Subject: Tilt-and-turn welding positioner, 3 t

Hello,

Our customers weld machine frames and tank bases by hand and keep turning them with the crane. We want to offer them a welding positioner: a powered turntable that tilts, so that every seam can lie flat. We expect to sell 20 a year.

It must carry 3,000 kg including the fixture, with the centre of gravity up to 200 mm off the turning axis and 100 to 400 mm above the table. Work is up to 1.9 m across and 850 mm high. Fixtures bolt down on circles from 1.15 to 1.6 m, with the DIN 650 clamps for 18 mm T-slots that customers already own. The level table should be no more than 1.35 m above the floor.

We need tilt from level to at least 120 degrees, in under a minute, and endless turning. Seam speed must go down to 300 mm/min on a 1.8 m circle. If any one part of the tilt drive breaks with work in the air, the work must stay up. Welding current is up to 500 A and must not harm the machine.

The bay is 3.7 m wide and 2.6 m deep, controls included. Keep the whole machine under 4.5 t, for older floors. Supply is 380 V three-phase at 50 Hz, with 6.6 kW of drive power. Protection is IP54, against spatter and grinding dust, and the controls follow IEC 60204-1.

Works cost should stay below 60,000 euros.

We are a medium-sized fabricator: cutting tables for 1.5 x 3 m sheet, brakes, rolls, welding, a stress-relief furnace, lathes to 500 mm, a portal mill, gear cutting to module 6, and paint. Foundries, forges, moulders, platers and drive suppliers are all within reach.

Regards,
Product management

## Design

**What the work asks of the axes**

1. **Turning torque.** With the table upright, the load hangs 200 mm off its axis: 3,000 × 9.81 × 0.2 = 5.9 kN m, plus friction.

2. **Tilting torque.** I estimate cradle and table at 2.11 t, centred about 235 mm below the tilt axis, which gives 4.9 kN m. The worst payload lies low, 100 mm above the table. That is 55 mm below the axis and adds 1.6 kN m. Combined with the 5.9 kN m sideways, the total is √(6.5² + 5.9²) = 8.8 kN m.

**Where the load hangs**

3. **Two columns, not one.** A table on one arm needs about 1.24 m from column to centre. Its tilt bearing would take 5,110 × 9.81 × 1.24 = 62 kN m of overturning. Two columns, 2,480 mm apart, share the weight, with at most about 28 kN on one.

4. **A dropped cradle, not a straight beam.** A straight beam on the axis puts the table face about 256 mm above it. The highest load then sits 656 mm up, and with the 200 mm offset asks 20 kN m. I hang the beam between two cheeks, so the face lies 155 mm below the axis.

5. **Axis at 1,350 mm.** The corner of the largest work sweeps √(950² + 695²) = 1,177 mm. One tie beam on the centreline, with its top at 185 mm, would be hit, since the work comes down to 173 mm. Two beams at 500 mm to front and rear leave 75 mm. The level table is at 1,195 mm.

**Keeping the work up when something breaks**

6. **A drive in each column.** One drive and an idle bearing would be cheaper, but one broken pinion would drop the work. Each column has a ring gear of 92 teeth, a pinion of 23 and a self-locking 50:1 worm reducer. One side alone holds 8.8 / 4 = 2.2 kN m at its pinion, against the reducer's 3.0, but only at rest: the jolt of a breakage can reach 4.4.

7. **Teeth.** Module 6 is the most the shop cuts. One side alone sees 8.8 / 0.276 = 32 kN on the tooth. On 48 mm of face, with a form factor of 0.33, that is about 340 MPa at the root. The pinions are therefore case-hardened 16MnCr5.

8. **Motors.** The slow seam needs 0.053 rpm at the table, or 80 rpm at the motor, so I use 2.2 kW servos with brakes. With an efficiency of 0.38, one gives 14 × 3,000 × 0.38 = 16 kN m at the tilt axis. The amplifiers limit the pair to 12.5 working and 22.6 peak. The table has the same servo, reducer and pinion on a 138-tooth ring: 14 × 1,500 × 0.38 = 8.0 kN m. One drive set in three places serves the price; only the gearhead ratio differs. The larger tilt reducers that the jolt of a breakage calls for will take back part of that saving.

9. **Hard stops.** S355 sectors inside the tilt rings meet 3 degrees beyond each end of the 0 to 135 degree range. If one pair takes all the peak torque, it sees 22.6 / 0.11 = 205 kN on 45 × 34 mm, or 134 MPa. A limit switch opens before they meet.

**Cradle and table**

10. **Crossbeam.** It is a welded box 249 mm deep, with a 25 mm deck and 12 mm webs and floor. Taken as simply supported, it bends with 50 × 2.48 / 4 = 31 kN m. At mid-span, with the service hatch cut out, that gives about 47 MPa at the bottom. The box widens under the table ring to take the third drive inside.

11. **Cheeks.** If the ends are fully held, each corner takes 50 × 2.48 / 8 = 15.5 kN m. A 650 × 20 mm cheek alone would reach 358 MPa, above the yield of S355. Two gussets bring the corner to about 150 MPa.

12. **Faceplate.** It is 2,000 mm across and 45 mm thick: 30 mm for the T-slots and 15 mm below them. A 75 mm plate would add about 740 kg and break the 4.5 t limit. No cutting table here takes the blank, and a seam between two halves would cross the slotted face. I cast it in steel, so stops can be tacked on.

13. **Welding current.** It leaves through a copper ring under the faceplate and two sprung 40 mm shoes, at 500 / 25.1 = 20 A/cm². Phenolic holders insulate the shoes from the cradle, which keeps current out of the bearings. Nothing else electrical turns with the table, so turning is endless.

**Columns, cables and controls**

14. **Columns.** Bent 10 mm skins join a 25 mm S355 bearing wall to a 12 mm outer wall. The foot spreads to 1,190 mm. An opening of 532 × 1,100 mm lets a whole drive out with the ring in place.

15. **Lining up.** The cradle sets the span. Levelling screws bring the columns to it, and shims fill what is left at the base beams.

16. **Cables.** The table's cables pass through the right tilt ring and twist over 135 degrees, so no slip ring is needed. The left drive's cables come through the rear beam, and that column's earth wire through the front one. All of these but the welding return meet in a connector box in the right foot.

17. **Controls.** A floor cabinet holds the servo amplifiers and a safety relay. A pendant with its own stop and an 8 m lead keeps the operator clear of the work.

**How each family is made, at 20 a year**

- Columns, cradle and guards: laser-cut, bent or rolled plate, welded, with no tooling to pay off. Columns and cradle are stress-relieved before ring seats are milled, since welding moves plates by more than the pilots allow.
- Base beams: sawn square tube with welded flanges.
- Pinions: turned, broached, hobbed, hardened, and ground in the bore.
- Tilt seats: turned. The table seat is over 500 mm, so it is milled.
- Faceplate: sand-cast, stress-relieved, milled half at a time; the ring seat is cut whole.
- Gaskets: laser-cut foam, squeezed from 6 to 4 mm on steel spacers.
- Stops: flame-cut from 60 mm plate. Cabinet: laser-cut and bent sheet. Return ring: laser-cut copper. Centre plug, end plates and shoe holders: turned.
- Bought: slewing rings, reducers, gearheads, servos, switchgear, plugs, rubber seals.

**Order of assembly and service**

1. Weld, relieve, machine and paint the columns and cradle.
2. Fit seats, rings and shrouds, with sealant under the shrouds' flanges.
3. Join each drive on the bench and slide it in through its service opening, then set its pinion guard in sealant.
4. Crane the cradle onto the right ring, bring up the left column and screw both cheeks.
5. Level, shim and screw the beams, then grout the soles.
6. Pull the cables and close their duct on the right cheek, then lower the faceplate and fit its 36 M12 screws.
7. Close the covers, connect the cabinet, and test under load.

Grease nipples are outside, and pinion guards slide off; they go back with fresh sealant. Plugged holes let a key reach the screws of the fixed races.

**Against the brief**

- Payload and offsets: to be tested under load. By calculation the drives need 8.8 of 12.5 kN m in tilt and 5.9 of 8.0 in turn, before friction. Worm efficiency and the capacity of the slewing rings and of the reducers' output bearings are still to be confirmed.
- Work size: met; 2,130 mm swings between the gussets at table level, and 850 mm height leaves 75 mm at the beams.
- Bolt circles: met, about 1,025 to 1,805 mm for the 1,150 to 1,600 asked. T-slots: met, DIN 650 size 18.
- Table height: met, 1,195 mm of at most 1,350.
- Tilt: met, 135 degrees in 45 s, against 120 in under 60 s. Endless turning: met.
- Slow seam speed: to be tested for smoothness.
- Work stays up: missed, and to be tested once mended. By calculation either tilt drive holds the work alone, but the jolt as it takes over can double the load, to 2 × 2.2 = 4.4 kN m at the pinion against the reducer's 3.0, and tooth play adds to it. Before release the tilt reducers must be chosen to carry that jolt; a larger size adds weight and cost, needs more room in the columns and no longer matches the table's. The table has only one drive; if its pinion breaks, off-centre work can swing round. No machine may go out without a brake straight on the faceplate, which closes whenever the drive stops or a sensor at the table's ring gear finds it out of step with the motor. Still to be worked out are the jolt with tooth play, the reducer and the column room that it asks for, and the brake's torque, place and release.
- Welding current: to be tested for heating; the path is sized for 500 A.
- Bay: met, 3,280 × 2,270 mm with the cabinet and the sweep, within 3,700 × 2,600.
- Mass: met, estimated at 3.9 of 4.5 t, which leaves 0.6 t for larger tilt reducers and the table brake.
- Supply: met, 380 V and three servos of 2.2 kW.
- IP54: to be tested for reducers, bearings, gear teeth and electrics. The shrouds alone end 86 − 80 = 6 mm short of the cheeks and faceplate, which would let dust in to the teeth. Rubber bands glued round them reach across and wipe the moving face. Strips on the lids of the pinion guards close the 86 − 82 = 4 mm there, and sealant fills the joints of about 1 mm beside the guards.
- IEC 60204-1: isolator and stop are over 600 mm up; the rest is to be tested.
- Cost: not costed; bought parts, castings and shop hours must be priced against the 60,000 euros before release. Shared drives and untooled plate serve it; larger tilt reducers and the table brake add to it.

Weak spots: tooth backlash of 0.4 mm on the table gear becomes 0.87 mm at 900 mm radius, before the reducer's own. The desk is low, so most work will be done from the pendant. The model still has the smaller tilt reducers, and it lacks the table brake and its sensor.

design.py (build123d, millimetres) builds the pieces and their assembly, and ends with product, the parts list, where each made piece names the folder of its shop programs. Its other words: bodies: what moves as one, the first standing still; joins: how the copies of a body hold; joints: a tree, each at 0 in the pose drawn; couples: gears, screws, belts and cables; followers: pushed along until they touch; cables: drawn only; order: each copy with the way it comes from, and how far; show: about six seconds of the product at work; beside: lies by the product; carries: the load of its use; yearly: how many are made in a year; spec: the ratings, loads, sizes and flows of such a product; turn: leaves its place by turning; drives: what moves each axis; tools: tool points with their payload. Part 1 of 4:

FILE: design.py
"""Two-column tilt-and-turn welding positioner for 3 t, with a drop-centre cradle driven from both columns."""
import math
from functools import cache
from typing import NamedTuple

from build123d import *


# ---------------------------------------------------------------- axes
SPAN, AXIS_Z, DROP = 2480, 1350, 155  # between the columns; floor to tilt axis; tilt axis to table face
TILT, TURN = 58, 10.5
TILT_RANGE, OVERRUN = (0, 135), 3  # from level; the hard stops lie OVERRUN beyond it
PAYLOAD_KG, ECCENTRIC = 3000, 200  # the rated load, and how far it may lie off the turning axis
FIT, RING_FIT = 0.1, 0.1  # play of a pilot, taken off the shaft; the pilots between a ring and its pinion cost 0.11 of backlash at most, on the table 0.18
PITCH = {4: 0.7, 5: 0.8, 6: 1, 8: 1.25, 10: 1.5, 12: 1.75, 16: 2, 20: 2.5}  # ISO 261 coarse
CLEAR = {4: 4.5, 5: 5.5, 6: 6.6, 8: 9, 10: 11, 12: 13.5, 16: 17.5, 20: 22}  # ISO 273 medium
CBORE = {12: (20, 13), 16: (26, 19)}  # counterbores: DIN 974 diameter, and depth
CLINCH = {4: (5.4, 7.9), 5: (6.4, 8.7)}  # self-clinching nuts: hole, body


def polar(r, count, start=0, centre=(0, 0)):
    angles = [math.radians(start + 360 * k / count) for k in range(count)]
    return [(centre[0] + r * math.cos(a), centre[1] + r * math.sin(a)) for a in angles]


def grid(xs, ys):
    return [(x, y) for x in xs for y in ys]


def around(centre, points, angle=0):
    """The points, turned by the angle and set round the centre."""
    cos, sin = math.cos(math.radians(angle)), math.sin(math.radians(angle))
    return [(centre[0] + x * cos - y * sin, centre[1] + x * sin + y * cos) for x, y in points]


def mirrored(half):
    return half + [(-x, y) for x, y in half[::-1]]


def spaced(first, last, count):
    return [first + (last - first) * k / (count - 1) for k in range(count)]


# ---------------------------------------------------------------- columns
COLUMN_T, HEAD, WAIST_Z, FOOT, FOOT_Z = 355, 320, 570, 595, 300  # HEAD and FOOT are half depths
HEAD_FLAT = HEAD * math.tan(math.radians(22.5))
SOLE_T, SOLE_OVER, SOLE_HALF, ANCHOR_D, ANCHOR_EDGE = 25, 45, 650, 18, 27
SKIN_T, SKIN_R = 10, 15
WALL_T, OUTER_T, OUTER_SET = 25, 12, 12  # the outer wall is set in, so that its cover lies flush
INSIDE = (WALL_T, COLUMN_T - OUTER_SET - OUTER_T)
RIB_T, SNIPE, HEAD_RIB_Z, WAIST_RIB_Z, FOOT_RIB_Z = 10, 20, 1458, 600, 270
WINDOW_HALF, WINDOWS_Z, WINDOW_R = 266, ((85, 230), (330, 1430)), 30
COVER_T, COVER_LAP, COVER_SCREW_LAP = 3, 40, 22
GASKET_FREE, GASKET_T, SPACER = 6, 4, {4: (4.3, 8), 8: (8.4, 14)}  # foam is squeezed by a third, down to steel spacers in its holes
SQUEEZE, SPACER_GRIP = GASKET_FREE - GASKET_T, 0.96
HUB_BORE, ENTRY_D, ENTRY_Z, GLAND_AT = 110, 56, 72, (340, 420 - AXIS_Z)
SKIN_PATH = [(FOOT, SOLE_T - AXIS_Z), (FOOT, FOOT_Z - AXIS_Z), (HEAD, WAIST_Z - AXIS_Z), (HEAD, HEAD_FLAT), (HEAD_FLAT, HEAD), (0, HEAD)]
COVER_Y = (WINDOWS_Z[0][0] - AXIS_Z, WINDOWS_Z[1][1] - AXIS_Z)
COVER_ROWS = spaced(COVER_Y[0] - COVER_SCREW_LAP, COVER_Y[1] + COVER_SCREW_LAP, 6)
COVER_HOLES = grid((-WINDOW_HALF - COVER_SCREW_LAP, WINDOW_HALF + COVER_SCREW_LAP), COVER_ROWS) + grid([0], COVER_ROWS[::5])
SOLE_HOLES = grid((ANCHOR_EDGE - SOLE_OVER, COLUMN_T + SOLE_OVER - ANCHOR_EDGE), (ANCHOR_EDGE - SOLE_HALF, SOLE_HALF - ANCHOR_EDGE))
JACK_HOLES = grid((40, COLUMN_T - 40), (ANCHOR_EDGE - SOLE_HALF, SOLE_HALF - ANCHOR_EDGE))  # M16 levelling screws bring the two rings in line
FOOT_RIBS_Y, FOOT_RIB_BASE, FOOT_RIB_TIP = (-HEAD, 0, HEAD), SOLE_OVER - 3, 8  # on the outer face the cover takes the place of the middle one
COVER_PEGS, PEG_L = grid((-144, 144), COVER_ROWS[-1:]), 25  # a cover hangs on two pegs while its screws are out
LIFT_M, LIFT_X, LIFT_PAD = 20, 55, (200, 90, 25)  # two DIN 580 eye bolts in each roof; plugs take their place in use
COLUMN_NIPPLES = grid((-70, 70), [200])  # above the cover

# ---------------------------------------------------------------- base beams
BEAM, BEAM_WALL, BEAM_R, BEAM_Y, BEAM_Z = 100, 6, 12, 500, 135  # EN 10219 square tube
PAD, PAD_T, FLANGE_T, PAD_BORE = 180, 25, 20, 60
PAD_HOLES = grid((-66, 66), (-66, 66))
SHIM_T = 3  # the cradle sets the span; the beams are made short, and shims of 0.5 to 6 are picked to fill what is left
BEAM_L = SPAN - 2 * (PAD_T + SHIM_T + FLANGE_T)
BEAM_PLACES = [(side * BEAM_Y, BEAM_Z - AXIS_Z) for side in (1, -1)]

# ---------------------------------------------------------------- ring stations; heights count from the wall or deck that carries the ring
MODULE, PINION_TEETH, BACKLASH = 6, 23, 0.4  # the largest module that the shop hobs
RECESS, SEAT_H, SPIGOT, SEAT_PILOT = 2, 18, 4, 10  # the recesses of walls, cheeks and deck are H8, cut after welding and stress relief
GREASE_M, GREASE_WAY, GREASE_LINE_D, UNION_L = 10, 6, 6, 20  # M10 x 1 unions; the grease reaches the balls through seat and fixed race
KEYHOLE_M, KEYHOLE_PITCH, KEYHOLE_PLUG_L = 24, 1.5, 12  # DIN 906 plugs; through their holes a key reaches each screw of a fixed race
RACE_H, RACE_STEP, TOOTH_W, BALL_R = 60, 10, 50, 11
RING_TOP = SEAT_H + RACE_STEP + RACE_H
GAP = RING_TOP - RECESS  # wall to cheek, and deck to faceplate
GUARD_T, GUARD_H, GUARD_R, GUARD_LEG, GUARD_FLANGE, GUARD_PLAY, LID_T = 3, 80, 88, 55, 22, 1, 2
GUARD_FOOT = (114, 30)  # radius and leg of the pinion guard's flange
SEAL, GUARD_SEAL = (3, 26), (45, 10)  # thickness and height of the rubber band round a shroud; place and width of the strip on a guard's lid
GUARD_HOLES = polar(103, 4, 180)[:3]


class Ring(NamedTuple):
    """A four-point ball slewing ring with outside teeth: diameters, and the screws of its two races."""
    teeth: int
    bore: int
    inner_circle: int
    race: int
    outer_circle: int
    collar: int
    shroud: int
    inner_count: int
    outer_count: int
    outer_thread: int
    start: int
    port_angle: int
    rim_fit: float

    @property
    def centres(self):
        return MODULE * (self.teeth + PINION_TEETH) / 2

    @property
    def seat(self):
        return self.bore - 24, self.race - 8

    @property
    def groove(self):
        return self.seat[0] - 10, self.seat[1]

    @property
    def inner_holes(self):
        return polar(self.inner_circle / 2, self.inner_count, self.start)

    @property
    def outer_holes(self):
        return polar(self.outer_circle / 2, self.outer_count, self.start)

    @property
    def ports(self):
        return polar(self.inner_circle / 2, 2, self.port_angle)

    @property
    def shroud_holes(self):
        return polar(self.shroud / 2 - GUARD_T - 12, 6)

    def seating(self, station, drive):
        """The pinion's place, the M6 holes of shroud and guard, and the M16 holes of ring and reducer; the angles turn the station and its drive."""
        pinion = polar(self.centres, 1, station - 90)[0]
        return pinion, around((0, 0), self.shroud_holes, station) + around(pinion, GUARD_HOLES, station), self.inner_holes + around(pinion, REDUCER_HOLES, drive)


TILT_RING = Ring(92, 320, 366, 424, 480, 520, 620, 12, 12, 16, 15, 0, RING_FIT)
TABLE_RING = Ring(138, 500, 550, 616, 680, 790, 896, 18, 36, 12, 0, 90, 0.3)
CHEEK_KEYHOLES, TABLE_KEYHOLE = polar(TILT_RING.inner_circle / 2, 3, 90), (-TABLE_RING.inner_circle / 2, 0)  # three sweep the whole circle within the tilt range

# ---------------------------------------------------------------- drive unit, the same on both axes
WORM_RATIO, TILT_GEARHEAD, TABLE_GEARHEAD, MOTOR_RPM = 50, 15, 5, 1500
REDUCER_W, WHEEL_R, WORM_R, WORM_OFFSET, WORM_ENDS = 210, 125, 35, 160, (-200, 170)
REDUCER_PILOT, REDUCER_FLANGE_T, REDUCER_EDGE = 180, 20, 24  # the pinion passes the pilot's bore
REDUCER_HOLES, REDUCER_BOSS = grid((-124, 252), (-124, 124)), (36, 180)  # the bosses bring the screw heads to the back of the case
TILT_SEATING, TABLE_SEATING = TILT_RING.seating(0, 0), TABLE_RING.seating(-90, 90)
SHAFT_SHOULDER, JOURNAL_D = -10, 100
SPLINES, SHAFT_D, SPLINE_D, SPLINE_W, SPLINE_CORNER = 10, 72, 82, 12, 0.4  # ISO 14 spline, centred on its minor diameter; 35 MPa on the flanks at peak torque
SPLINE_SPACE = SPLINE_W + 0.1  # the hub is broached to the top of H11, since hardening closes its spaces
PINION_HUB, HUB_FILLET, PINION_FACE, END_PLATE_D, END_PLATE_T, RECESS_FILLET = 110, 2, (23, 78), 94, 12, 0.8
END_M, END_DEPTH, END_SCREW_L, END_HEAD = 20, 42, 45, 40.3  # DIN 332 centre thread of the shaft, and its ISO 10642 screw
TOOTH_LEAD = 2  # chamfer that leads the pinion into mesh
SHAFT_END = PINION_FACE[1] - END_PLATE_T - 1
EYE_M, EYE_DEPTH, EYE_TOP = 16, 27, 165
REDUCER_EYES = [Plane((60, EYE_TOP, -WALL_T - REDUCER_W / 2), z_dir=(0, 1, 0)), Plane((80, 0, -WALL_T - REDUCER_W), z_dir=(0, 0, -1))]  # the drive hangs from the first in a column, from the second in the cradle
GEARHEAD_L, GEARHEAD_D, GEARHEAD_FLANGE, GEARHEAD_PILOT, GEARHEAD_SHAFT = 170, 130, (190, 15), 130, 40
GEARHEAD_HOLES = polar(165 / 2, 4)  # pilot and bolt circle as on an IEC 60072 flange FF165
CLAMP_D, CLAMP_Z = 84, (8 - GEARHEAD_L, 28 - GEARHEAD_L)
CLAMP_SCREW = Location(Plane((-27, 10, sum(CLAMP_Z) / 2), z_dir=(0, 1, 0)))
MOTOR_SQUARE, MOTOR_PILOT, MOTOR_SHAFT, MOTOR_SHAFT_L = 180, 114.3, 35, 79
MOTOR_HOLES = polar(200 / 2, 4, 45)
MOTOR_FLANGE_T, MOTOR_STACK, MOTOR_BRAKE, ENCODER_L, ENCODER_D, MOTOR_BODY = 18, 140, 70, 45, 110, 174
POWER_SOCKET = (-MOTOR_BODY / 2 - 12, 0, -MOTOR_FLANGE_T - MOTOR_STACK - 15)
ENCODER_SOCKET = (-ENCODER_D / 2 - 12, 0, -MOTOR_FLANGE_T - MOTOR_STACK - MOTOR_BRAKE - 22)


class Plug(NamedTuple):
    """A keyed round plug and the thread of its socket."""
    thread: int
    pitch: float
    d: int
    length: int


M23, M12, SOCKET_L = Plug(23, 1, 28, 62), Plug(12, 1, 16, 40), 10
HOOD, HOOD_WALL, HOOD_L = (43, 73, 60), 4, 85  # EN 175301-801 multipole hood, size 10 B, and its length with the gland
GLAND_THREAD, GLAND_BORE, GLAND_L, GLAND_STUB = 25, 18.2, 32, 12  # EN 62444 M25 x 1.5
TRUNK_GLAND_THREAD, TRUNK_GLAND_BORE = 32, 25.2  # EN 62444 M32 x 1.5

# ---------------------------------------------------------------- tilt limits, inside the rings
# Block and dog are sectors that meet at both ends of the range, in both columns. The peak torque of both drives on one pair alone gives 205 kN,
# 135 MPa on the faces and 180 MPa in the fillets.
STOP_R, STOP_W, STOP_H, BLOCK_TURN = 110, 45, 60, 140
STOP_ANGLE = (360 - (TILT_RANGE[1] - TILT_RANGE[0]) - 2 * OVERRUN) / 4  # from a sector's middle to its radial faces
CAM_W, CAM_H, CAM_END, RAMP_X, RAMP_ANGLE, RAMP_CONTACT = 20, 15, 10, -35, 30, -34.5  # the cam of the limit switch lies under the dog
DOG_TURN = BLOCK_TURN + 2 * STOP_ANGLE + OVERRUN  # the dog at that end of the range which lies away from its switch
SWITCH_AT = around((0, 0), [(RAMP_CONTACT, STOP_R)], DOG_TURN + TILT_RANGE[1] - TILT_RANGE[0])[0]
SWITCH_H, SWITCH_L = 9, 85  # screwed in or out from inside the column, it trips a degree earlier or later for 1.1 mm
PLUNGER, PLUNGER_STROKE, PLUNGER_D, PLUNGER_COLLAR = 9, 6, 6, (8, -10, -8)  # pressed 0.6 at the end of the range, 1 as it opens and 4 at the hard stop

# ---------------------------------------------------------------- cradle: x along the tilt axis, y across, z toward the work
TABLE_D, TABLE_T = 2000, 45  # steel, so that stops can be tacked to it; cast, since no cutting table here takes a plate of this size
DECK_Z, DECK_T, DECK_HALF, HAND_HOLE = -DROP - TABLE_T - GAP, 25, 220, 200
CHEEK_T, CHEEK, CHEEK_TAIL, CHEEK_BORE = 20, 325, 545, 76
CHEEK_DRAINS, DRAIN_D = grid((-150, 150), (-350, -490)), 6.6  # vent the crossbeam while it is welded, and are plugged after
CHEEK_FLAT = CHEEK * math.tan(math.radians(22.5))
CHEEK_GROOVE = (TILT_RING.race - 10, TILT_RING.collar)
HALF_L = SPAN / 2 - GAP - CHEEK_T
BOX_T, BOX_R, BOX_HALF, BOX_BOTTOM, LAND = 12, 25, 210, -535, 10
WEB_H = DECK_Z - DECK_T - BOX_BOTTOM - BOX_T
BELLY, BELLY_X, NECK_X, RIB_X, FLOOR_END = 330, 660, 820, 880, 295  # the box widens under the ring
WEB_PATH = [(HALF_L, BOX_HALF), (NECK_X, BOX_HALF), (BELLY_X, BELLY), (-BELLY_X, BELLY), (-NECK_X, BOX_HALF), (-HALF_L, BOX_HALF)]
GUSSET_BASE, GUSSET_TIP, GUSSET_TOP = 105, 30, 235
HATCH = (660, 272)  # half sizes
HATCH_HOLES = grid(spaced(-600, 600, 5), (-HATCH[1] - COVER_SCREW_LAP, HATCH[1] + COVER_SCREW_LAP)) + grid((-HATCH[0] - COVER_SCREW_LAP, HATCH[0] + COVER_SCREW_LAP), (-110, 110))
HATCH_R = 60
HATCH_PEGS = grid((-450, 450), [HATCH[1] + COVER_SCREW_LAP])
PORT_X, PORT = 1012, (150, 220)  # hand hole under the cables' turn into the duct
PORT_HOLES = grid((-PORT[0] / 2 - COVER_SCREW_LAP, PORT[0] / 2 + COVER_SCREW_LAP), (-PORT[1] / 2, PORT[1] / 2))
CRADLE_NIPPLES, DECK_EYES = grid([735], (200, -200)), grid((-1040, 1040), (-130, 130))
DUCT_HALF, DUCT_FLANGE, DUCT_D, DUCT_T, DUCT_TOP = 42, 72, 58, 3, 50
DUCT_L = DUCT_TOP - DECK_Z
DUCT_PATH = mirrored([(-DUCT_FLANGE, 0), (DUCT_T - DUCT_HALF, 0), (DUCT_T - DUCT_HALF, DUCT_D - DUCT_T)])
DUCT_HOLES = grid((-59, 59), (25, -170))
DUCT_NOTCHES, DUCT_NOTCH = [(x, y) for x, y in TILT_RING.outer_holes if y < 0 and abs(x) < DUCT_FLANGE], 26  # round the heads of two cheek screws
DUCT_X, DECK_SLOT = HALF_L - 36, (72, 36)  # an M23 plug passes the slot

# ---------------------------------------------------------------- faceplate and welding return
SLOT, SLOT_UNDER, SLOT_UNDER_H, SLOT_DEPTH, ENTRY_POCKET = 18, 30, 12, 30, 48  # DIN 650 T-slot, size 18
SLOT_GROUPS, PAIR_HALF, LONG_FROM, SHORT_FROM, SLOT_TO = 8, 63, 470, 690, 940
CENTRE_BORE, PLUG_SUNK, PLUG_FLANGE, RIM_CHAMFER = 190, 6, (240, 12), 2
PLUG_HOLES = polar(107, 4, 45)
RETURN_RING, RETURN_T, RETURN_HOLES = (250, 390), 8, polar(138, 6)
SHOE_D, SHOE_L, SHOE_TRACK, SHOE_ANGLES = 40, 40, 170, (200, 270)  # 20 A/cm2
HOLDER_D, HOLDER_PLAY, HOLDER_FLANGE, HOLDER_H, HOLDER_BORE = 54, 0.6, (92, 10), 68, 18
HOLDER_HOLES, WASHER = [(0, -37), (0, 37)], (6.4, 18, 1.6)  # ISO 7093 washers spread the load on the laminate
SPRING_D, SPRING_WIRE, SPRING_FREE, SPRING_COILS = 36, 3, 54, 6  # 54 N on each shoe
SPRING_L = RING_TOP - RETURN_T - SHOE_L
SHOE_STEM, PIGTAIL_CLEATS_X, PIGTAIL_CLEAT_HOLES = 45, (130, 300), [(-16, 0), (16, 0)]
FLAG_R, FLAG_TIP, SENSOR_L, SENSOR_GAP = 214, 44.5, 85, 2
SENSOR_AT = polar(FLAG_R, 1, -35)[0]
TERMINAL_AT, TERMINAL_HOLES, TERMINAL_DROP = (530, -115), [(0, -100), (0, 100)], 50
BLIND_M8, FLAG_THREAD, KEYHOLE_THREAD = 18, 22, 18  # thread depths in the faceplate

# ---------------------------------------------------------------- connector box in the right foot
BOX_AT, BOX_SIZE, BOX_HOLES = (205, 170, SOLE_T), (230, 320, 90), [(30, -172), (95, -172), (-95, 172), (95, 172)]
BOX_TOP = {"right power": (-75, -60, M23), "right encoder": (-75, -120, M23), "table power": (72, -60, M23), "table encoder": (72, -10, M23), "home": (72, 35, M12), "right limit": (95, 70, M12)}
BOX_REAR = {"left power": (-40, 55, M23), "left encoder": (10, 55, M23), "left limit": (55, 55, M12)}
BOX_FRONT = {"signal": -85, "power": -25}  # the multipole sockets of the two trunks
ENTRY_PAIR = 13  # the two cables lie this far to each side in the grommet
CLEAT_AT, CLEAT_HOLES, CLEAT_W, CLEAT_OVER = (COLUMN_T / 2, -360), [(-36, 0), (36, 0)], 30, 18  # takes the pull of the power trunk and the welding return

# ---------------------------------------------------------------- cables and earthing
RETURN_D, PIGTAIL_D, TRUNK_D, SIGNAL_D, MAINS_D, PENDANT_D = 20, 14, 25, 16, 17, 14
POWER_D, ENCODER_CABLE_D, SENSOR_D, EARTH_D, LOOM_D = 13, 8, 5, 7, 5
LANES = {"return": (-18.5, RETURN_D), "power": (-1, POWER_D), "earth": (10, EARTH_D), "home": (17, SENSOR_D), "encoder": (24.5, ENCODER_CABLE_D)}  # side by side in the hub, the encoder farthest from the currents
RIB_BORE, RIB_SPREAD = 110, 1.6  # the lanes spread where the rib's grommet grips the cables
SLEEVE_WALL, RUBBER_GRIP = 3, 0.8  # a sleeve or plug is this much larger than its hole
SOLE_EARTH, DECK_EARTH, LUG_T, LUG_L, LUG_D = (280, -120), (560, 100), 1, 20, 9

# ---------------------------------------------------------------- cabinet: x across, y from its back toward the machine
CAB_AT, CAB_YAW = (728, -1250), 20
CAB_W, CAB_D, CAB_H, CAB_FLAT, CAB_DESK, CAB_SEAM, CAB_T, CAB_R = 380, 260, 663, 50, 600, 570, 2, 2
CAB_SHELL_PATH = [(CAB_D, CAB_SEAM), (CAB_D, CAB_DESK), (CAB_FLAT, CAB_H), (0, CAB_H), (0, CAB_T)]
CAB_FRONT_PATH = [(0, 0), (CAB_D, 0), (CAB_D, CAB_SEAM)]
PANEL_X, PANEL_Z, PANEL_LAP = 27, (36, 632), 6
DOOR_X, DOOR_Z, DOOR_LAP = 30, (110, 545), 24
DOOR_HOLES = grid((DOOR_X - DOOR_LAP / 2, CAB_W - DOOR_X + DOOR_LAP / 2), spaced(DOOR_Z[0] + 10, DOOR_Z[1] - 10, 3))
DOOR_PEGS = grid((DOOR_X - DOOR_LAP / 2, CAB_W - DOOR_X + DOOR_LAP / 2), [470])  # the door hangs on them while its screws are out
EXIT_AT, EXIT, EXIT_CUT, EXIT_HOLES = (160, 485), (110, 80), (84, 64), grid((-49, 49), (-28, 28))
FAN_AT, FAN, FAN_CUT, FAN_HOLES = (165, 190), (150, 150), (124, 124), grid((-69, 69), (-50, 50))  # blows in low on the right
DOOR_FILTER_AT = (250, 440)
MAINS_AT, GLAND_PLATE, GLAND_CUT = (160, 100), (90, 120), (44, 74)
GLAND_PLATE_HOLES = grid((-34, 34), (-49, 49))
MODE_AT, OPERATOR_D = (60, 558), 22  # IEC 60947-5-1 operators
ISOLATOR_AT, STOP_AT = (120, 605), (310, 35)  # on the right side, and across and up the desk; both 600 above the floor, as IEC 60204-1 asks
FRONT_GLANDS = {"signal": (220, 50, GLAND_THREAD), "pendant": (150, 50, GLAND_THREAD), "power": (300, 50, TRUNK_GLAND_THREAD)}
PENDANT_AT, PENDANT, PENDANT_GLAND = (95, 450), (70, 240, 50), 30  # parked on the door by its magnet
MOUNT_EARTH, DOOR_EARTH = (200, 318), (250, 310)
BUTTONS_X, BUTTON_UP = spaced(50, 290, 7), 110  # tilt up and down, turn left and right, stop, reset and the speed knob; their place up the desk
MOUNT_Y, MOUNT_T, MOUNT_Z = 10, 3, (20, 600)
AMPS_X, AMP_Z, AMP, AMP_HOLE = (85, 190, 295), 440, (80, 170, 183), 93  # 25 between them, and 68 in front for their plugs
RAILS_Z, RAIL_L, RAIL_HOLE = (150, 250), 318, 152  # EN 60715 rail 35 x 7.5
MODULES = {"PLC": (78, 70), "Safety relay": (125, 22.5), "Power supply": (172, 40), "Contactor": (226, 36), "Breaker": (309, 54)}  # place and width
MODULE_H, MODULE_D, TERMINALS = 90, 75, (280, 50, 45)
MOUNT_HOLES = grid(AMPS_X, (AMP_Z - AMP_HOLE, AMP_Z + AMP_HOLE)) + grid((CAB_W / 2 - RAIL_HOLE, CAB_W / 2 + RAIL_HOLE), RAILS_Z)

UP, DOWN = (Align.CENTER, Align.CENTER, Align.MIN), (Align.CENTER, Align.CENTER, Align.MAX)


# ================================================================ sketches and features that several pieces use
def turns(path):
    """The angle by which a path turns at each inner corner; to the left is positive."""
    ways = [math.atan2(b[1] - a[1], b[0] - a[0]) for a, b in zip(path, path[1:])]
    return [(math.degrees(b - a) + 180) % 360 - 180 for a, b in zip(ways, ways[1:])]


def beside(path, t):
    """The path moved by t to its left."""
    lefts = [Vector(a[1] - b[1], b[0] - a[0]).normalized() for a, b in zip(path, path[1:])]
    return [tuple(Vector(p) + (m + n) * t / (1 + m.dot(n)))[:2] for p, m, n in zip(path, lefts[:1] + lefts, lefts + lefts[-1:])]


def bend_radii(path, t, r, at):
    """The radius at each corner of a strip bent to the inside radius r, at depth `at` in its thickness."""
    return [0, *(r + t - at if angle > 0 else r + at for angle in turns(path)), 0]


def outline(corners, radii):
    with BuildSketch() as sketch:
        Polygon(*corners, align=None)
        for corner, radius in zip(corners, radii):
            if radius:
                fillet(sketch.vertices().sort_by_distance(corner)[0], radius)
    return sketch.sketch


def strip(path, t, r):
    """The section of a bent strip that lies to the left of path."""
    return outline(path + beside(path, t)[::-1], bend_radii(path, t, r, 0) + bend_radii(path, t, r, t)[::-1])


def barrel(d, z0, z1, mode=Mode.ADD, at=(0, 0)):
    with Locations((*at, z0)):
        Cylinder(d / 2, z1 - z0, align=UP, mode=mode)


def drilled(points, d):
    with Locations(*points):
        Hole(d / 2)


def tapped_blind(plane, points, m, depth):
    """Blind tapped holes: the thread, the core drilled three pitches on, and the drill's point."""
    core, deep = m - PITCH[m], depth + 3 * PITCH[m]
    for x, y in points:
        with Locations(plane * Pos(x, y)):
            Cylinder(m / 2, depth, align=DOWN, mode=Mode.SUBTRACT)
            Cylinder(core / 2, deep, align=DOWN, mode=Mode.SUBTRACT)
            with Locations((0, 0, -deep)):
                Cone(0, core / 2, 0.3 * core, align=DOWN, mode=Mode.SUBTRACT)


def turned(profile):
    """The half section of a round piece, from (radius, height) corners."""
    with BuildSketch(Plane.XZ) as sketch:
        Polygon(*profile, align=None)
    return sketch.sketch


def gear(teeth, backlash=0):
    """Involute teeth, 20 degrees, as the hob generates them; a gap lies on +x."""
    pitch, alpha, tip_r = MODULE * teeth / 2, math.radians(20), 0.2 * MODULE
    half, depth = math.pi * MODULE / 4 + backlash / 2, 1.25 * MODULE - tip_r
    side = half - depth * math.tan(alpha) - tip_r / math.cos(alpha)
    root = []
    for normal in map(math.radians, (0, 25, 45, 60, 70)):
        roll = depth * math.tan(normal)
        x, y = pitch - depth - tip_r * math.cos(normal), roll + tip_r * math.sin(normal)
        root.append((math.hypot(x, y), math.atan2(y, x) - (roll - side) / pitch))
    involute = lambda a: math.tan(a) - a
    flank = [(r, half / pitch - involute(alpha) + involute(math.acos(pitch * math.cos(alpha) / r))) for r in spaced(root[-1][0], pitch + MODULE, 5)[1:]]
    step = 2 * math.pi / teeth
    with BuildSketch() as sketch:
        with BuildLine():
            for k in range(teeth):
                at = lambda p, way, gap=k: (p[0] * math.cos(gap * step + way * p[1]), p[0] * math.sin(gap * step + way * p[1]))
                ThreePointArc(at(root[0], -1), at((root[0][0], 0), 1), at(root[0], 1))
                for way in (1, -1):
                    Spline(*(at(p, way) for p in root))
                    Spline(*(at(p, way) for p in [root[-1], *flank]))
                ThreePointArc(at(flank[-1], 1), at((flank[-1][0], step / 2), 1), at(flank[-1], -1, k + 1))
        make_face()
    return sketch.sketch


def plate(width, height, t, r=0, holes=(), d=0):
    with BuildPart() as part:
        with BuildSketch():
            RectangleRounded(width, height, r) if r else Rectangle(width, height)
        extrude(amount=t)
        if holes:
            drilled(holes, d)
    return part.part


# ================================================================ columns: x across, y up from the tilt axis, z toward the cradle
def column_outline():
    inner = beside(SKIN_PATH, SKIN_T)[:-1]
    radii = bend_radii(SKIN_PATH, SKIN_T, SKIN_R, SKIN_T)[:-1]
    return outline(mirrored(inner), radii + radii[::-1])


def ring_seating(ring, pinion, small_holes, large_holes):
    """What a wall or deck has for a slewing ring, its reducer and its shroud"""
    with BuildSketch() as groove:
        Circle(ring.groove[1] / 2)
        Circle(ring.groove[0] / 2, mode=Mode.SUBTRACT)
    extrude(groove.sketch, amount=-RECESS, mode=Mode.SUBTRACT)
    drilled(ring.ports, GREASE_M)
    drilled([pinion], REDUCER_PILOT)
    drilled(small_holes, 6)
    drilled(large_holes, 16)


def bearing_wall(gland):
    with BuildPart() as wall:
        extrude(column_outline(), amount=-WALL_T)
        drilled([(0, 0)], HUB_BORE)
        drilled(BEAM_PLACES, PAD_BORE)
        drilled([SWITCH_AT], 12)
        ring_seating(TILT_RING, *TILT_SEATING)
        if gland:
            drilled([GLAND_AT], GLAND_THREAD)
    return wall.part


def make_right_bearing_wall():
    return bearing_wall(gland=True)


def make_left_bearing_wall():
    return bearing_wall(gland=False)


def make_outer_wall():
    with BuildPart() as wall:
        extrude(column_outline(), amount=OUTER_T)
        with BuildSketch():
            for low, high in WINDOWS_Z:
                with Locations((0, (low + high) / 2 - AXIS_Z)):
                    RectangleRounded(2 * WINDOW_HALF, high - low, WINDOW_R)
        extrude(amount=OUTER_T, mode=Mode.SUBTRACT)
        drilled(COVER_HOLES + COVER_PEGS, 8)
        drilled(COLUMN_NIPPLES, GREASE_M)
    return wall.part


def skin(entry):
    with BuildPart() as part:
        extrude(strip(SKIN_PATH, SKIN_T, SKIN_R), amount=COLUMN_T, dir=(0, 0, -1))
        with Locations(Plane((LIFT_X, HEAD, -COLUMN_T / 2), z_dir=(0, 1, 0))):
            Hole(CLEAR[LIFT_M] / 2, 2 * SKIN_T)
        if entry:
            with Locations(Plane((FOOT, ENTRY_Z - AXIS_Z, -COLUMN_T / 2), z_dir=(1, 0, 0))):
                Hole(ENTRY_D / 2, 2 * SKIN_T)
    return part.part


def make_column_skin():
    return skin(entry=False)


def make_entry_skin():
    return skin(entry=True)


def lid(width, height, r, holes, t, gasket, centre=(0, 0), pegs=()):
    """A cover, or its gasket, for an opening of that size"""
    with BuildPart() as part:
        with BuildSketch():
            with Locations(centre):
                RectangleRounded(width + 2 * COVER_LAP, height + 2 * COVER_LAP, r + COVER_LAP * (r > WINDOW_R))
                if gasket:
                    RectangleRounded(width, height, r, mode=Mode.SUBTRACT)
        extrude(amount=t)
        drilled(holes, round(SPACER_GRIP * SPACER[8][1], 1) if gasket else CLEAR[8])
        if pegs:
            drilled(pegs, round(SPACER_GRIP * 8, 1) if gasket else CLEAR[8])
    return part.part


def make_column_cover():
    return lid(2 * WINDOW_HALF, COVER_Y[1] - COVER_Y[0], WINDOW_R, COVER_HOLES, COVER_T, False, (0, sum(COVER_Y) / 2), COVER_PEGS)


def make_column_gasket():
    return lid(2 * WINDOW_HALF, COVER_Y[1] - COVER_Y[0], WINDOW_R, COVER_HOLES, GASKET_FREE, True, (0, sum(COVER_Y) / 2), COVER_PEGS)


# The level plates of a column: x outward from its inner face, y across.
def box_holes():
    return [(BOX_AT[0] + x, BOX_AT[1] + y) for x, y in BOX_HOLES]


def cleat_holes():
    return around(CLEAT_AT, CLEAT_HOLES)


def make_sole_plate():
    with BuildPart() as sole:
        with BuildSketch():
            with Locations((COLUMN_T / 2, 0)):
                RectangleRounded(COLUMN_T + 2 * SOLE_OVER, 2 * SOLE_HALF, 3)
        extrude(amount=SOLE_T)
        drilled(SOLE_HOLES, ANCHOR_D)
        drilled(JACK_HOLES, 16)
        drilled(box_holes() + cleat_holes(), 8)
        drilled([SOLE_EARTH], 6)
    return sole.part


def diaphragm(half, opening):
    """A level plate in the column, with its corners cut back to clear the seams"""
    with BuildPart() as part:
        with BuildSketch() as sketch:
            with Locations((sum(INSIDE) / 2, 0)):
                Rectangle(INSIDE[1] - INSIDE[0], 2 * (half - SKIN_T))
            chamfer(sketch.vertices(), SNIPE)
            (x0, x1), (y0, y1) = opening
            with Locations(((x0 + x1) / 2, (y0 + y1) / 2)):
                RectangleRounded(x1 - x0, y1 - y0, WINDOW_R, mode=Mode.SUBTRACT)
        extrude(amount=RIB_T)
    return part.part


def make_head_diaphragm():
    return diaphragm(HEAD, ((110, 250), (-120, 120)))


def make_foot_diaphragm():
    return diaphragm(FOOT, ((60, 318), (-400, 400)))


def make_waist_rib():
    """Half a shelf: the servo hangs in front of it and the cables drop outside it"""
    (x0, x1), y1 = INSIDE, HEAD - SKIN_T
    corners = [(x0, -50), (120, -50), (200, WINDOW_HALF), (x1, WINDOW_HALF), (x1, y1 - SNIPE), (x1 - SNIPE, y1), (x0 + SNIPE, y1), (x0, y1 - SNIPE)]
    with BuildPart() as rib:
        extrude(outline(corners, [0, 10, WINDOW_R]), amount=RIB_T)
    return rib.part


def foot_rib(base):
    """Ties the sole's overhang to a wall; its corner is cut back to clear the seam."""
    height, tip = FOOT_Z - SOLE_T, FOOT_RIB_TIP
    with BuildPart() as rib:
        with BuildSketch():
            Polygon((tip, 0), (base, 0), (base, tip), (tip, height), (0, height), (0, tip), align=None)
        extrude(amount=RIB_T / 2, both=True)
    return rib.part


def make_inner_foot_rib():
    return foot_rib(FOOT_RIB_BASE)


def make_outer_foot_rib():
    return foot_rib(FOOT_RIB_BASE + OUTER_SET)


def make_lifting_pad():
    """Lies under the roof, across its seam"""
    return plate(*LIFT_PAD, 3, [(-LIFT_X, 0), (LIFT_X, 0)], LIFT_M)


def stop_sector(z):
    with BuildPart() as sector:
        with BuildSketch(Plane.XZ.rotated((0, 0, 90 - STOP_ANGLE))):
            with Locations((STOP_R - STOP_W / 2, z)):
                Rectangle(STOP_W, STOP_H, align=Align.MIN)
        revolve(axis=Axis.Z, revolution_arc=2 * STOP_ANGLE)
    return sector.part


def make_stop_block():
    return stop_sector(0)


def make_stop_dog():
    return stop_sector(-STOP_H)


def make_switch_cam():
    run = CAM_H / 2 / math.tan(math.radians(RAMP_ANGLE))
    with BuildPart() as cam:
        with BuildSketch(Plane.XZ.offset(-STOP_R)):
            Polygon((RAMP_X - run, 0), (RAMP_X + run, -CAM_H), (CAM_END, -CAM_H), (CAM_END, 0), align=None)
        extrude(amount=CAM_W / 2, both=True)
    return cam.part


# ================================================================ base beams
def beam_end(t, hole):
    with BuildPart() as part:
        with BuildSketch():
            RectangleRounded(PAD, PAD, 3)
            Circle(PAD_BORE / 2, mode=Mode.SUBTRACT)  # cable way
        extrude(amount=t)
        drilled(PAD_HOLES, hole)
    return part.part


def make_beam_pad():
    return beam_end(PAD_T, 16)


def make_beam_flange():
    return beam_end(FLANGE_T, CLEAR[16])


def make_beam_shim():
    return beam_end(SHIM_T, CLEAR[16])


def make_beam_tube():
    with BuildPart() as tube:
        with BuildSketch(Plane.YZ):
            RectangleRounded(BEAM, BEAM, BEAM_R)
            RectangleRounded(BEAM - 2 * BEAM_WALL, BEAM - 2 * BEAM_WALL, BEAM_R - BEAM_WALL, mode=Mode.SUBTRACT)
        extrude(amount=BEAM_L / 2, both=True)
    return tube.part


# ================================================================ ring stations
def seat_profile(ring):
    r0, r1, pilot, top, c = ring.seat[0] / 2, (ring.seat[1] - ring.rim_fit) / 2, (ring.bore - RING_FIT) / 2, SEAT_H + SPIGOT, 0.5
    return [(r0, -RECESS), (r1 - c, -RECESS), (r1, c - RECESS), (r1, SEAT_PILOT - RECESS), (r1 - 1, SEAT_PILOT - RECESS), (r1 - 1, SEAT_H), (pilot, SEAT_H), (pilot, top - c), (pilot - c, top), (r0, top)]


def ring_seat(ring):
    """Its rim sits in the groove of the wall or deck, and its spigot centres the inner race"""
    with BuildPart() as seat:
        revolve(turned(seat_profile(ring)), Axis.Z)
        drilled(ring.inner_holes, CLEAR[16])
        drilled(ring.ports, GREASE_WAY)
    return seat.part


def make_tilt_seat():
    return ring_seat(TILT_RING)


def make_table_seat():
    return ring_seat(TABLE_RING)


def inner_race(ring):
    """The fixed race, with the row of balls drawn as one ridge and two grease ways that start in its mounting face"""
    r0, r1, top, mid = ring.bore / 2, ring.race / 2 - 1, SEAT_H + RACE_H, (SEAT_H + RING_TOP) / 2
    with BuildPart() as race:
        revolve(turned([(r0 + 1, SEAT_H), (r1, SEAT_H), (r1, mid - BALL_R), (r1 + BALL_R, mid), (r1, mid + BALL_R), (r1, top), (r0, top), (r0, SEAT_H + 1)]), Axis.Z)
        with Locations(*[(x, y, top) for x, y in ring.inner_holes]):
            CounterBoreHole(CLEAR[16] / 2, CBORE[16][0] / 2, CBORE[16][1])
        for at in ring.ports:
            barrel(GREASE_WAY, SEAT_H, mid, Mode.SUBTRACT, at)
    return race.part


def outer_race(ring):
    """The turning race: induction-hardened teeth, a pilot collar and tapped holes."""
    r0, low, mid, wing = ring.race / 2, SEAT_H + RACE_STEP, (SEAT_H + RING_TOP) / 2, BALL_R - 1 + FIT
    collar = (ring.collar - RING_FIT) / 2
    with BuildPart() as race:
        with BuildSketch(Plane.XY.offset(low)):
            add(gear(ring.teeth))
        extrude(amount=TOOTH_W)
        revolve(turned([(0, low + TOOTH_W), (collar, low + TOOTH_W), (collar, RING_TOP - 0.5), (collar - 0.5, RING_TOP), (0, RING_TOP)]), Axis.Z)
        revolve(turned([(0, low), (r0, low), (r0, mid - wing), (r0 + wing, mid), (r0, mid + wing), (r0, RING_TOP), (0, RING_TOP)]), Axis.Z, mode=Mode.SUBTRACT)
        with Locations(*[(x, y, RING_TOP) for x, y in ring.outer_holes]):
            Hole(ring.outer_thread / 2, 2.25 * ring.outer_thread)
    return race.part


def lip_seal(ring, upper):
    """The lower lip sits on the inner race and wipes the outer one, the upper lip the other way round"""
    r, z, way = (ring.race / 2, SEAT_H + RACE_H, -1) if upper else (ring.race / 2 - 1, SEAT_H + RACE_STEP, 1)
    with BuildPart() as seal:
        revolve(turned([(r + way * a, z - way * b) for a, b in ((0, 2), (0, 7), (4, 7), (9, 0), (7, 0), (3, 2))]), Axis.Z)
    return seal.part


def shroud_gap(ring):
    """Half the angle that a shroud leaves open for the pinion guard."""
    return math.degrees(math.asin((GUARD_R + GUARD_PLAY) / (ring.shroud / 2 - GUARD_T)))


def shroud(ring, seal=False):
    """The sheet round a ring, or the rubber band glued to its outside, whose edge wipes the cheek or faceplate"""
    r, gap = ring.shroud / 2, shroud_gap(ring)
    at, size = ((r, GAP - SEAL[1]), SEAL) if seal else ((r - GUARD_T, 0), (GUARD_T, GUARD_H))
    with BuildPart() as part:
        with BuildSketch(Plane.XZ.rotated((0, 0, gap - 90))):
            with Locations(at):
                Rectangle(*size, align=Align.MIN)
        revolve(axis=Axis.Z, revolution_arc=360 - 2 * gap)
    return part.part


def shroud_flange(ring):
    """Lies inside the shroud and is screwed to the wall or deck"""
    r = ring.shroud / 2 - GUARD_T
    with BuildPart() as flange:
        with BuildSketch():
            Circle(r)
            Circle(r - GUARD_FLANGE, mode=Mode.SUBTRACT)
            Rectangle(2 * (GUARD_R + GUARD_PLAY), r, align=(Align.CENTER, Align.MAX), mode=Mode.SUBTRACT)
        extrude(amount=GUARD_T)
        drilled(ring.shroud_holes, CLEAR[6])
    return flange.part


def make_tilt_shroud():
    return shroud(TILT_RING)


def make_tilt_shroud_flange():
    return shroud_flange(TILT_RING)


def make_table_skirt():
    return shroud(TABLE_RING)


def make_table_skirt_flange():
    return shroud_flange(TABLE_RING)


def u_shape(r, leg):
    """Half a circle toward -y, with straight sides up to leg."""
    with BuildSketch() as sketch:
        with BuildLine():
            Polyline((r, 0), (r, leg), (-r, leg), (-r, 0))
            ThreePointArc((-r, 0), (0, -r), (r, 0))
        make_face()
    return sketch.sketch


def make_pinion_guard():
    """It slides off downward, with its lid and flange, when the teeth are greased."""
    with BuildPart() as guard:
        extrude(u_shape(GUARD_R, GUARD_LEG), amount=GUARD_H, dir=(0, 0, 1))
        extrude(u_shape(GUARD_R - GUARD_T, GUARD_LEG), amount=GUARD_H, dir=(0, 0, 1), mode=Mode.SUBTRACT)
    return guard.part


def make_guard_lid():
    with BuildPart() as part:
        extrude(u_shape(GUARD_R, GUARD_LEG), amount=LID_T, dir=(0, 0, 1))
    return part.part


def make_guard_flange():
    with BuildPart() as flange:
        extrude(u_shape(*GUARD_FOOT), amount=GUARD_T, dir=(0, 0, 1))
        extrude(u_shape(GUARD_R, GUARD_LEG), amount=GUARD_T, dir=(0, 0, 1), mode=Mode.SUBTRACT)
        drilled(GUARD_HOLES, CLEAR[6])
    return flange.part


def spline_corners(major, width):
    """The outline of the straight-sided teeth; between them it lies inside the minor diameter."""
    root, r, w, c = SHAFT_D / 2 - 2, major / 2, width / 2, SPLINE_CORNER
    tooth = [(root, -w), (r - c, -w), (r, c - w), (r, w - c), (r - c, w), (root, w)]
    return [corner for k in range(SPLINES) for corner in around((0, 0), tooth, 360 * k / SPLINES)]


def make_pinion():
    (low, high), tip = PINION_FACE, MODULE * (PINION_TEETH + 2) / 2
    with BuildPart() as pinion:
        with BuildSketch(Plane.XY.offset(low)):
            add(gear(PINION_TEETH, BACKLASH))
        extrude(amount=high - low)
        revolve(turned([(tip - TOOTH_LEAD - 1, high + 1), (tip + 1, high + 1), (tip + 1, high - TOOTH_LEAD - 1)]), Axis.Z, mode=Mode.SUBTRACT)
        barrel(PINION_HUB, SHAFT_SHOULDER, low)
        fillet(pinion.faces().filter_by(GeomType.CYLINDER).sort_by(Axis.Z)[0].edges().sort_by(Axis.Z)[-1], HUB_FILLET)
        barrel(END_PLATE_D + 2, high - END_PLATE_T, high, Mode.SUBTRACT)
        fillet(pinion.faces().filter_by(Plane.XY).sort_by(Axis.Z)[-2].edges(), RECESS_FILLET)
        Hole(SHAFT_D / 2)  # H7, ground
        chamfer(pinion.faces().sort_by(Axis.Z)[0].edges(), 1)
        with BuildSketch():
            Polygon(*spline_corners(SPLINE_D, SPLINE_SPACE), align=None)
        extrude(amount=high, both=True, mode=Mode.SUBTRACT)
    return pinion.part


def make_end_plate():
    """Clamps the pinion against the shaft's shoulder"""
    with BuildPart() as part:
        Cylinder(END_PLATE_D / 2, END_PLATE_T, align=DOWN)
        chamfer(part.faces().sort_by(Axis.Z)[-1].edges(), 1)
        CounterSinkHole(CLEAR[END_M] / 2, END_HEAD / 2, counter_sink_angle=90)
    return part.part


def make_grease_union():
    with BuildPart() as union:
        add(hex_nut(14, 8, GREASE_WAY))
        barrel(GREASE_M, -8, 0)
        barrel(12, 0, UNION_L)
    return union.part


def make_grease_nipple():
    """A DIN 71412 head on a union that takes its line on the far side of the wall."""
    with BuildPart() as nipple:
        add(hex_nut(14, 5, GREASE_WAY))
        revolve(turned([(0, -UNION_L), (4, -UNION_L), (4, -12), (GREASE_M / 2, -12), (GREASE_M / 2, 5), (2.4, 7), (2.4, 9), (3.25, 10.5), (2.2, 13), (0, 13)]), Axis.Z)
    return nipple.part


# ================================================================ bought drive unit; bearings, teeth and windings stay undrawn
WORM_AXIS = Location(Plane((WORM_OFFSET, WORM_ENDS[0], -WALL_T - REDUCER_W / 2), x_dir=(1, 0, 0), z_dir=(0, 1, 0)))  # from the input flange inward
WORM_L = WORM_ENDS[1] - WORM_ENDS[0]


def keyed(d, z0, z1, width, play=0.0, mode=Mode.ADD):
    """A shaft end with its parallel key, or the bore that takes it."""
    barrel(d - play, z0, z1, mode)
    with Locations((0, 0, z0)):
        Box(d / 2 + 3 - play, width - play / 2, z1 - z0, align=(Align.MIN, Align.CENTER, Align.MIN), mode=mode)


def make_reducer_case():
    top, low, mid = -WALL_T, -WALL_T - REDUCER_W, -WALL_T - REDUCER_W / 2
    with BuildPart() as case:
        r = WHEEL_R + 22
        revolve(turned([(0, low), (110, low), (r, low + 40), (r, top - 40), (125, top - 25), (125, top), (0, top)]), Axis.Z)
        barrel(REDUCER_PILOT - FIT, top, top + 5)
        (x0, y0), (x1, y1) = REDUCER_HOLES[0], REDUCER_HOLES[-1]
        with BuildSketch(Plane.XY.offset(top)):
            with Locations(((x0 + x1) / 2, 0)):
                RectangleRounded(x1 - x0 + 2 * REDUCER_EDGE, y1 - y0 + 2 * REDUCER_EDGE, REDUCER_EDGE)
        extrude(amount=-REDUCER_FLANGE_T)
        for at in REDUCER_HOLES:
            barrel(REDUCER_BOSS[0], top - REDUCER_BOSS[1], top, at=at)
        with Locations(*[((x0 + x1) / 2, y, top) for y in (y0, y1)]):
            Box(x1 - x0, 12, REDUCER_BOSS[1] - 20, align=DOWN)  # webs
        drilled(REDUCER_HOLES, CLEAR[16])
        with Locations(WORM_AXIS):
            Cylinder(60, WORM_L, align=UP)
            Cylinder(GEARHEAD_FLANGE[0] / 2, 20, align=UP)
            with Locations(*[(0, 0, z) for z in spaced(90, WORM_L - 40, 7)]):
                Cylinder(66, 6, align=UP)  # cooling ribs
        with Locations(*[(x, y, low + 20) for x, y in polar(80, 2, 90)]):
            Cylinder(12, 26, align=DOWN)  # oil filler and drain
        with Locations(REDUCER_EYES[0]):
            Cylinder(18, 40, align=DOWN)
        with Locations(*REDUCER_EYES):
            Cylinder(EYE_M / 2, EYE_DEPTH, align=DOWN, mode=Mode.SUBTRACT)
        barrel(2 * WHEEL_R + 12, mid - 32, mid + 32, Mode.SUBTRACT)
        barrel(JOURNAL_D, low + 12, top + 5, Mode.SUBTRACT)
        with Locations(WORM_AXIS):
            Cylinder(WORM_R, WORM_L - 15, align=UP, mode=Mode.SUBTRACT)
            Cylinder(GEARHEAD_PILOT / 2, 5, align=UP, mode=Mode.SUBTRACT)
            with Locations(*GEARHEAD_HOLES):
                Cylinder(10 / 2, 20, align=UP, mode=Mode.SUBTRACT)
    return case.part


def make_reducer_worm():
    with BuildPart() as worm:
        barrel(2 * WORM_R - FIT, 6, WORM_L - 15 - FIT)
        keyed(GEARHEAD_SHAFT, 6, 75, 12, mode=Mode.SUBTRACT)
    return worm.part


def make_reducer_output():
    mid = -WALL_T - REDUCER_W / 2
    with BuildPart() as shaft:
        barrel(JOURNAL_D - FIT, -WALL_T - REDUCER_W + 12 + FIT, -WALL_T + 5)
        barrel(2 * WHEEL_R - 1, mid - 25, mid + 25)  # bronze wheel
        barrel(SPLINE_D + 14, -WALL_T, SHAFT_SHOULDER)
        barrel(SHAFT_D - 0.02, SHAFT_SHOULDER, SHAFT_END)
        with BuildSketch(Plane.XY.offset(SHAFT_SHOULDER)):
            Polygon(*spline_corners(SPLINE_D - 0.4, SPLINE_W - 0.04), align=None)
        extrude(amount=SHAFT_END - SHAFT_SHOULDER)
        revolve(turned([(SHAFT_D / 2 - 2, SHAFT_END + 1), (SPLINE_D / 2 + 1, SHAFT_END + 1), (SPLINE_D / 2 + 1, SHAFT_END - 3)]), Axis.Z, mode=Mode.SUBTRACT)  # lead-in
        with Locations((0, 0, SHAFT_END)):
            Hole(END_M / 2, END_DEPTH)
    return shaft.part


def make_gearhead_case():
    with BuildPart() as case:
        barrel(GEARHEAD_PILOT - FIT, 0, 4)
        barrel(GEARHEAD_FLANGE[0], -GEARHEAD_FLANGE[1], 0)
        barrel(GEARHEAD_D, -GEARHEAD_L, 0)
        with BuildSketch(Plane.XY.offset(-GEARHEAD_L)):
            RectangleRounded(MOTOR_SQUARE, MOTOR_SQUARE, 12)
            with Locations(*polar(MOTOR_SQUARE / 2, 4)):
                Circle(20, mode=Mode.SUBTRACT)  # way for the driver to the flange screws
        extrude(amount=28)
        barrel(MOTOR_PILOT, -GEARHEAD_L, 5 - GEARHEAD_L, Mode.SUBTRACT)
        barrel(60, -GEARHEAD_L, 4, Mode.SUBTRACT)
        barrel(100, -100, -40, Mode.SUBTRACT)
        barrel(CLAMP_D + 4, -GEARHEAD_L, CLAMP_Z[1] + 1, Mode.SUBTRACT)
        with Locations(CLAMP_SCREW):
            Cylinder(7.5, MOTOR_SQUARE, align=UP, mode=Mode.SUBTRACT)  # port for the clamp screw
        drilled(GEARHEAD_HOLES, CLEAR[10])
        drilled(MOTOR_HOLES, 12)
    return case.part


def make_gearhead_output():
    with BuildPart() as carrier:
        barrel(100 - FIT, -70, -40 - FIT)
        barrel(60 - FIT, -41, 4)
        keyed(GEARHEAD_SHAFT, 4, 70, 12, -0.02)  # m6 in the worm's H7 bore
    return carrier.part

def make_gearhead_input():
    with BuildPart() as sun:
        barrel(60 - FIT, 8 - GEARHEAD_L, -90)
        barrel(100 - FIT, -100 + FIT, -70 - FIT)
        barrel(CLAMP_D, *CLAMP_Z)
        keyed(MOTOR_SHAFT, -GEARHEAD_L, MOTOR_SHAFT_L + 2 - GEARHEAD_L, 10, mode=Mode.SUBTRACT)
        with Locations((0, 0, CLAMP_Z[0])):
            Box(CLAMP_D, 2, 45, align=(Align.MAX, Align.CENTER, Align.MIN), mode=Mode.SUBTRACT)  # slit of the clamping hub
        with Locations(CLAMP_SCREW):
            Cylinder(7, CLAMP_D, align=UP, mode=Mode.SUBTRACT)
            Cylinder(CLEAR[8] / 2, 10, align=DOWN, mode=Mode.SUBTRACT)
            Cylinder(8 / 2, CLAMP_D, align=DOWN, mode=Mode.SUBTRACT)
    return sun.part


def socket(plane, plug, boss=12):
    with Locations(plane):
        Cylinder(plug.d / 2, boss + 4, align=DOWN)
        Cylinder(plug.thread / 2, SOCKET_L, align=UP)


def make_servo_stator():
    brake = -MOTOR_FLANGE_T - MOTOR_STACK - MOTOR_BRAKE
    with BuildPart() as stator:
        with BuildSketch():
            RectangleRounded(MOTOR_SQUARE, MOTOR_SQUARE, 12)
        extrude(amount=-MOTOR_FLANGE_T)
        drilled(MOTOR_HOLES, CLEAR[12])
        barrel(MOTOR_PILOT - FIT, 0, 3)
        with BuildSketch():
            RegularPolygon(MOTOR_BODY / 2, 8, major_radius=False, rotation=22.5)
        extrude(amount=brake + MOTOR_BRAKE - 30)
        barrel(MOTOR_BODY - 14, brake, -MOTOR_FLANGE_T)  # spring-applied brake
        barrel(ENCODER_D, brake - ENCODER_L, brake)  # encoder cap
        chamfer(stator.faces().sort_by(Axis.Z)[0].edges(), 4)
        for at in (POWER_SOCKET, ENCODER_SOCKET):
            socket(Plane(at, z_dir=(-1, 0, 0)), M23)
        barrel(101, -MOTOR_FLANGE_T - MOTOR_STACK + 15, -30, Mode.SUBTRACT)
        barrel(40, brake - 20, 3, Mode.SUBTRACT)
    return stator.part


def make_servo_rotor():
    with BuildPart() as rotor:
        barrel(40 - FIT, -MOTOR_FLANGE_T - MOTOR_STACK - MOTOR_BRAKE - 20 + FIT, 6)
        barrel(100, -MOTOR_FLANGE_T - MOTOR_STACK + 15 + FIT, -30 - FIT)
        keyed(MOTOR_SHAFT, 6, MOTOR_SHAFT_L, 10, 0.02)
    return rotor.part


# ================================================================ cradle
def cheek(bore):
    half = [(CHEEK, -CHEEK_TAIL), (CHEEK, CHEEK_FLAT), (CHEEK_FLAT, CHEEK)]
    with BuildPart() as part:
        extrude(outline(mirrored(half), [8] * 6), amount=-CHEEK_T)
        with BuildSketch():  # seat of the outer race
            Circle(CHEEK_GROOVE[1] / 2)
            Circle(CHEEK_GROOVE[0] / 2, mode=Mode.SUBTRACT)
        extrude(amount=-RECESS, mode=Mode.SUBTRACT)
        drilled(CHEEK_KEYHOLES, KEYHOLE_M)
        drilled(TILT_RING.outer_holes, CLEAR[16])
        drilled(CHEEK_DRAINS, DRAIN_D)
        if bore:
            drilled([(0, 0)], CHEEK_BORE)
            drilled(DUCT_HOLES, 8)
    return part.part


def make_right_cheek():
    return cheek(bore=True)


def make_left_cheek():
    return cheek(bore=False)


def box_outline(end, neck):
    half = [(HALF_L, -end), (HALF_L, end), (NECK_X, neck), (BELLY_X + 4, BELLY + LAND)]
    half = [(x, -y) for x, y in half[:1:-1]] + half
    return outline(mirrored(half), [BOX_R, BOX_R, 0, 0, BOX_R, BOX_R] * 2)


def holder_places():
    return [Rot(0, 0, angle) * Pos(SHOE_TRACK, 0) for angle in SHOE_ANGLES]


def holder_holes():
    return [tuple((place * Pos(x, y)).position)[:2] for place in holder_places() for x, y in HOLDER_HOLES]


def terminal_holes():
    return [(TERMINAL_AT[0] + x, TERMINAL_AT[1] + y) for x, y in TERMINAL_HOLES]


def pigtail_cleats():
    return [Pos(x, place.position.Y) * Rot(0, 0, 90) for x, place in zip(PIGTAIL_CLEATS_X, holder_places())]


def pigtail_cleat_holes():
    return [tuple((place * Pos(x, y)).position)[:2] for place in pigtail_cleats() for x, y in PIGTAIL_CLEAT_HOLES]


def make_deck():
    with BuildPart() as deck:
        with BuildSketch():
            add(box_outline(DECK_HALF, DECK_HALF))
            Circle(TABLE_RING.shroud / 2 + LAND)
            with Locations((DUCT_X, 0)):  # cable way
                SlotOverall(*DECK_SLOT, rotation=90, mode=Mode.SUBTRACT)
        extrude(amount=-DECK_T)
        ring_seating(TABLE_RING, *TABLE_SEATING)
        Hole(HAND_HOLE / 2)  # to the home flag
        drilled(holder_places(), HOLDER_D)
        drilled([*holder_holes(), *pigtail_cleat_holes(), DECK_EARTH], 6)
        drilled(DECK_EYES, LIFT_M)
        drilled(terminal_holes(), 8)
        drilled([SENSOR_AT], 12)
    return deck.part


def floor_holes():
    """The covers lie face down under the floor."""
    return HATCH_HOLES + [(x, -y) for x, y in HATCH_PEGS] + around((PORT_X, 0), PORT_HOLES)


def make_cradle_floor():
    with BuildPart() as floor:
        with BuildSketch():
            add(box_outline(FLOOR_END, DECK_HALF + 25))
            RectangleRounded(2 * HATCH[0], 2 * HATCH[1], HATCH_R, mode=Mode.SUBTRACT)
            with Locations((PORT_X, 0)):
                RectangleRounded(*PORT, WINDOW_R, mode=Mode.SUBTRACT)
        extrude(amount=BOX_T)
        drilled(floor_holes(), 8)
        drilled(CRADLE_NIPPLES, GREASE_M)
    return floor.part


def make_cradle_web():
    with BuildPart() as web:
        extrude(strip(WEB_PATH, BOX_T, BOX_R), amount=WEB_H, dir=(0, 0, -1))
    return web.part


def make_cradle_rib():
    """A bulkhead with a way for the cables"""
    with BuildPart() as rib:
        with BuildSketch() as sketch:
            Rectangle(2 * (BOX_HALF - BOX_T), WEB_H)
            chamfer(sketch.vertices(), SNIPE)
            Circle(RIB_BORE / 2, mode=Mode.SUBTRACT)
        extrude(amount=BOX_T)
    return rib.part


def make_gusset():
    height = GUSSET_TOP - DECK_Z
    with BuildPart() as gusset:
        extrude(outline([(12, 0), (GUSSET_BASE, 0), (GUSSET_TIP, height), (0, height), (0, 12)], [0, 0, 3]), amount=BOX_T)
    return gusset.part


def make_cradle_cover():
    return lid(2 * HATCH[0], 2 * HATCH[1], HATCH_R, HATCH_HOLES, COVER_T, False, pegs=HATCH_PEGS)


def make_cradle_gasket():
    return lid(2 * HATCH[0], 2 * HATCH[1], HATCH_R, HATCH_HOLES, GASKET_FREE, True, pegs=HATCH_PEGS)


def make_port_cover():
    return lid(*PORT, WINDOW_R, PORT_HOLES, COVER_T, False)


def make_port_gasket():
    return lid(*PORT, WINDOW_R, PORT_HOLES, GASKET_FREE, True)


def make_drain_plug():
    with BuildPart() as plug:
        barrel(2 * DRAIN_D, 0, 2)
        barrel(DRAIN_D + RUBBER_GRIP, -10, 0)
        chamfer(plug.faces().sort_by(Axis.Z)[0].edges(), 1)
    return plug.part


def duct_notches():
    with BuildSketch() as sketch:
        for x, y in DUCT_NOTCHES:
            SlotCenterPoint((1.5 * x, y), (x, y), DUCT_NOTCH)
    return sketch.sketch


def make_cable_duct():
    """A hat section screwed to the right cheek, from its bore down to the deck; with it off, the cables lie open"""
    flange = Plane.XZ.offset(-DUCT_T) * Pos(0, -DUCT_TOP)
    with BuildPart() as duct:
        extrude(strip(DUCT_PATH, DUCT_T, DUCT_T), amount=DUCT_L, dir=(0, 0, -1))
        extrude(flange * duct_notches(), amount=DUCT_T, dir=(0, -1, 0), mode=Mode.SUBTRACT)
        with Locations(*[flange * Pos(x, y) for x, y in DUCT_HOLES]):
            Cylinder(CLEAR[8] / 2, DUCT_T, align=UP, mode=Mode.SUBTRACT)
    return duct.part


def make_duct_cap():
    with BuildPart() as cap:
        extrude(outline(mirrored([(DUCT_HALF + DUCT_T, 0), (DUCT_HALF + DUCT_T, DUCT_D)]), [0, 2 * DUCT_T, 2 * DUCT_T]), amount=DUCT_T)
    return cap.part
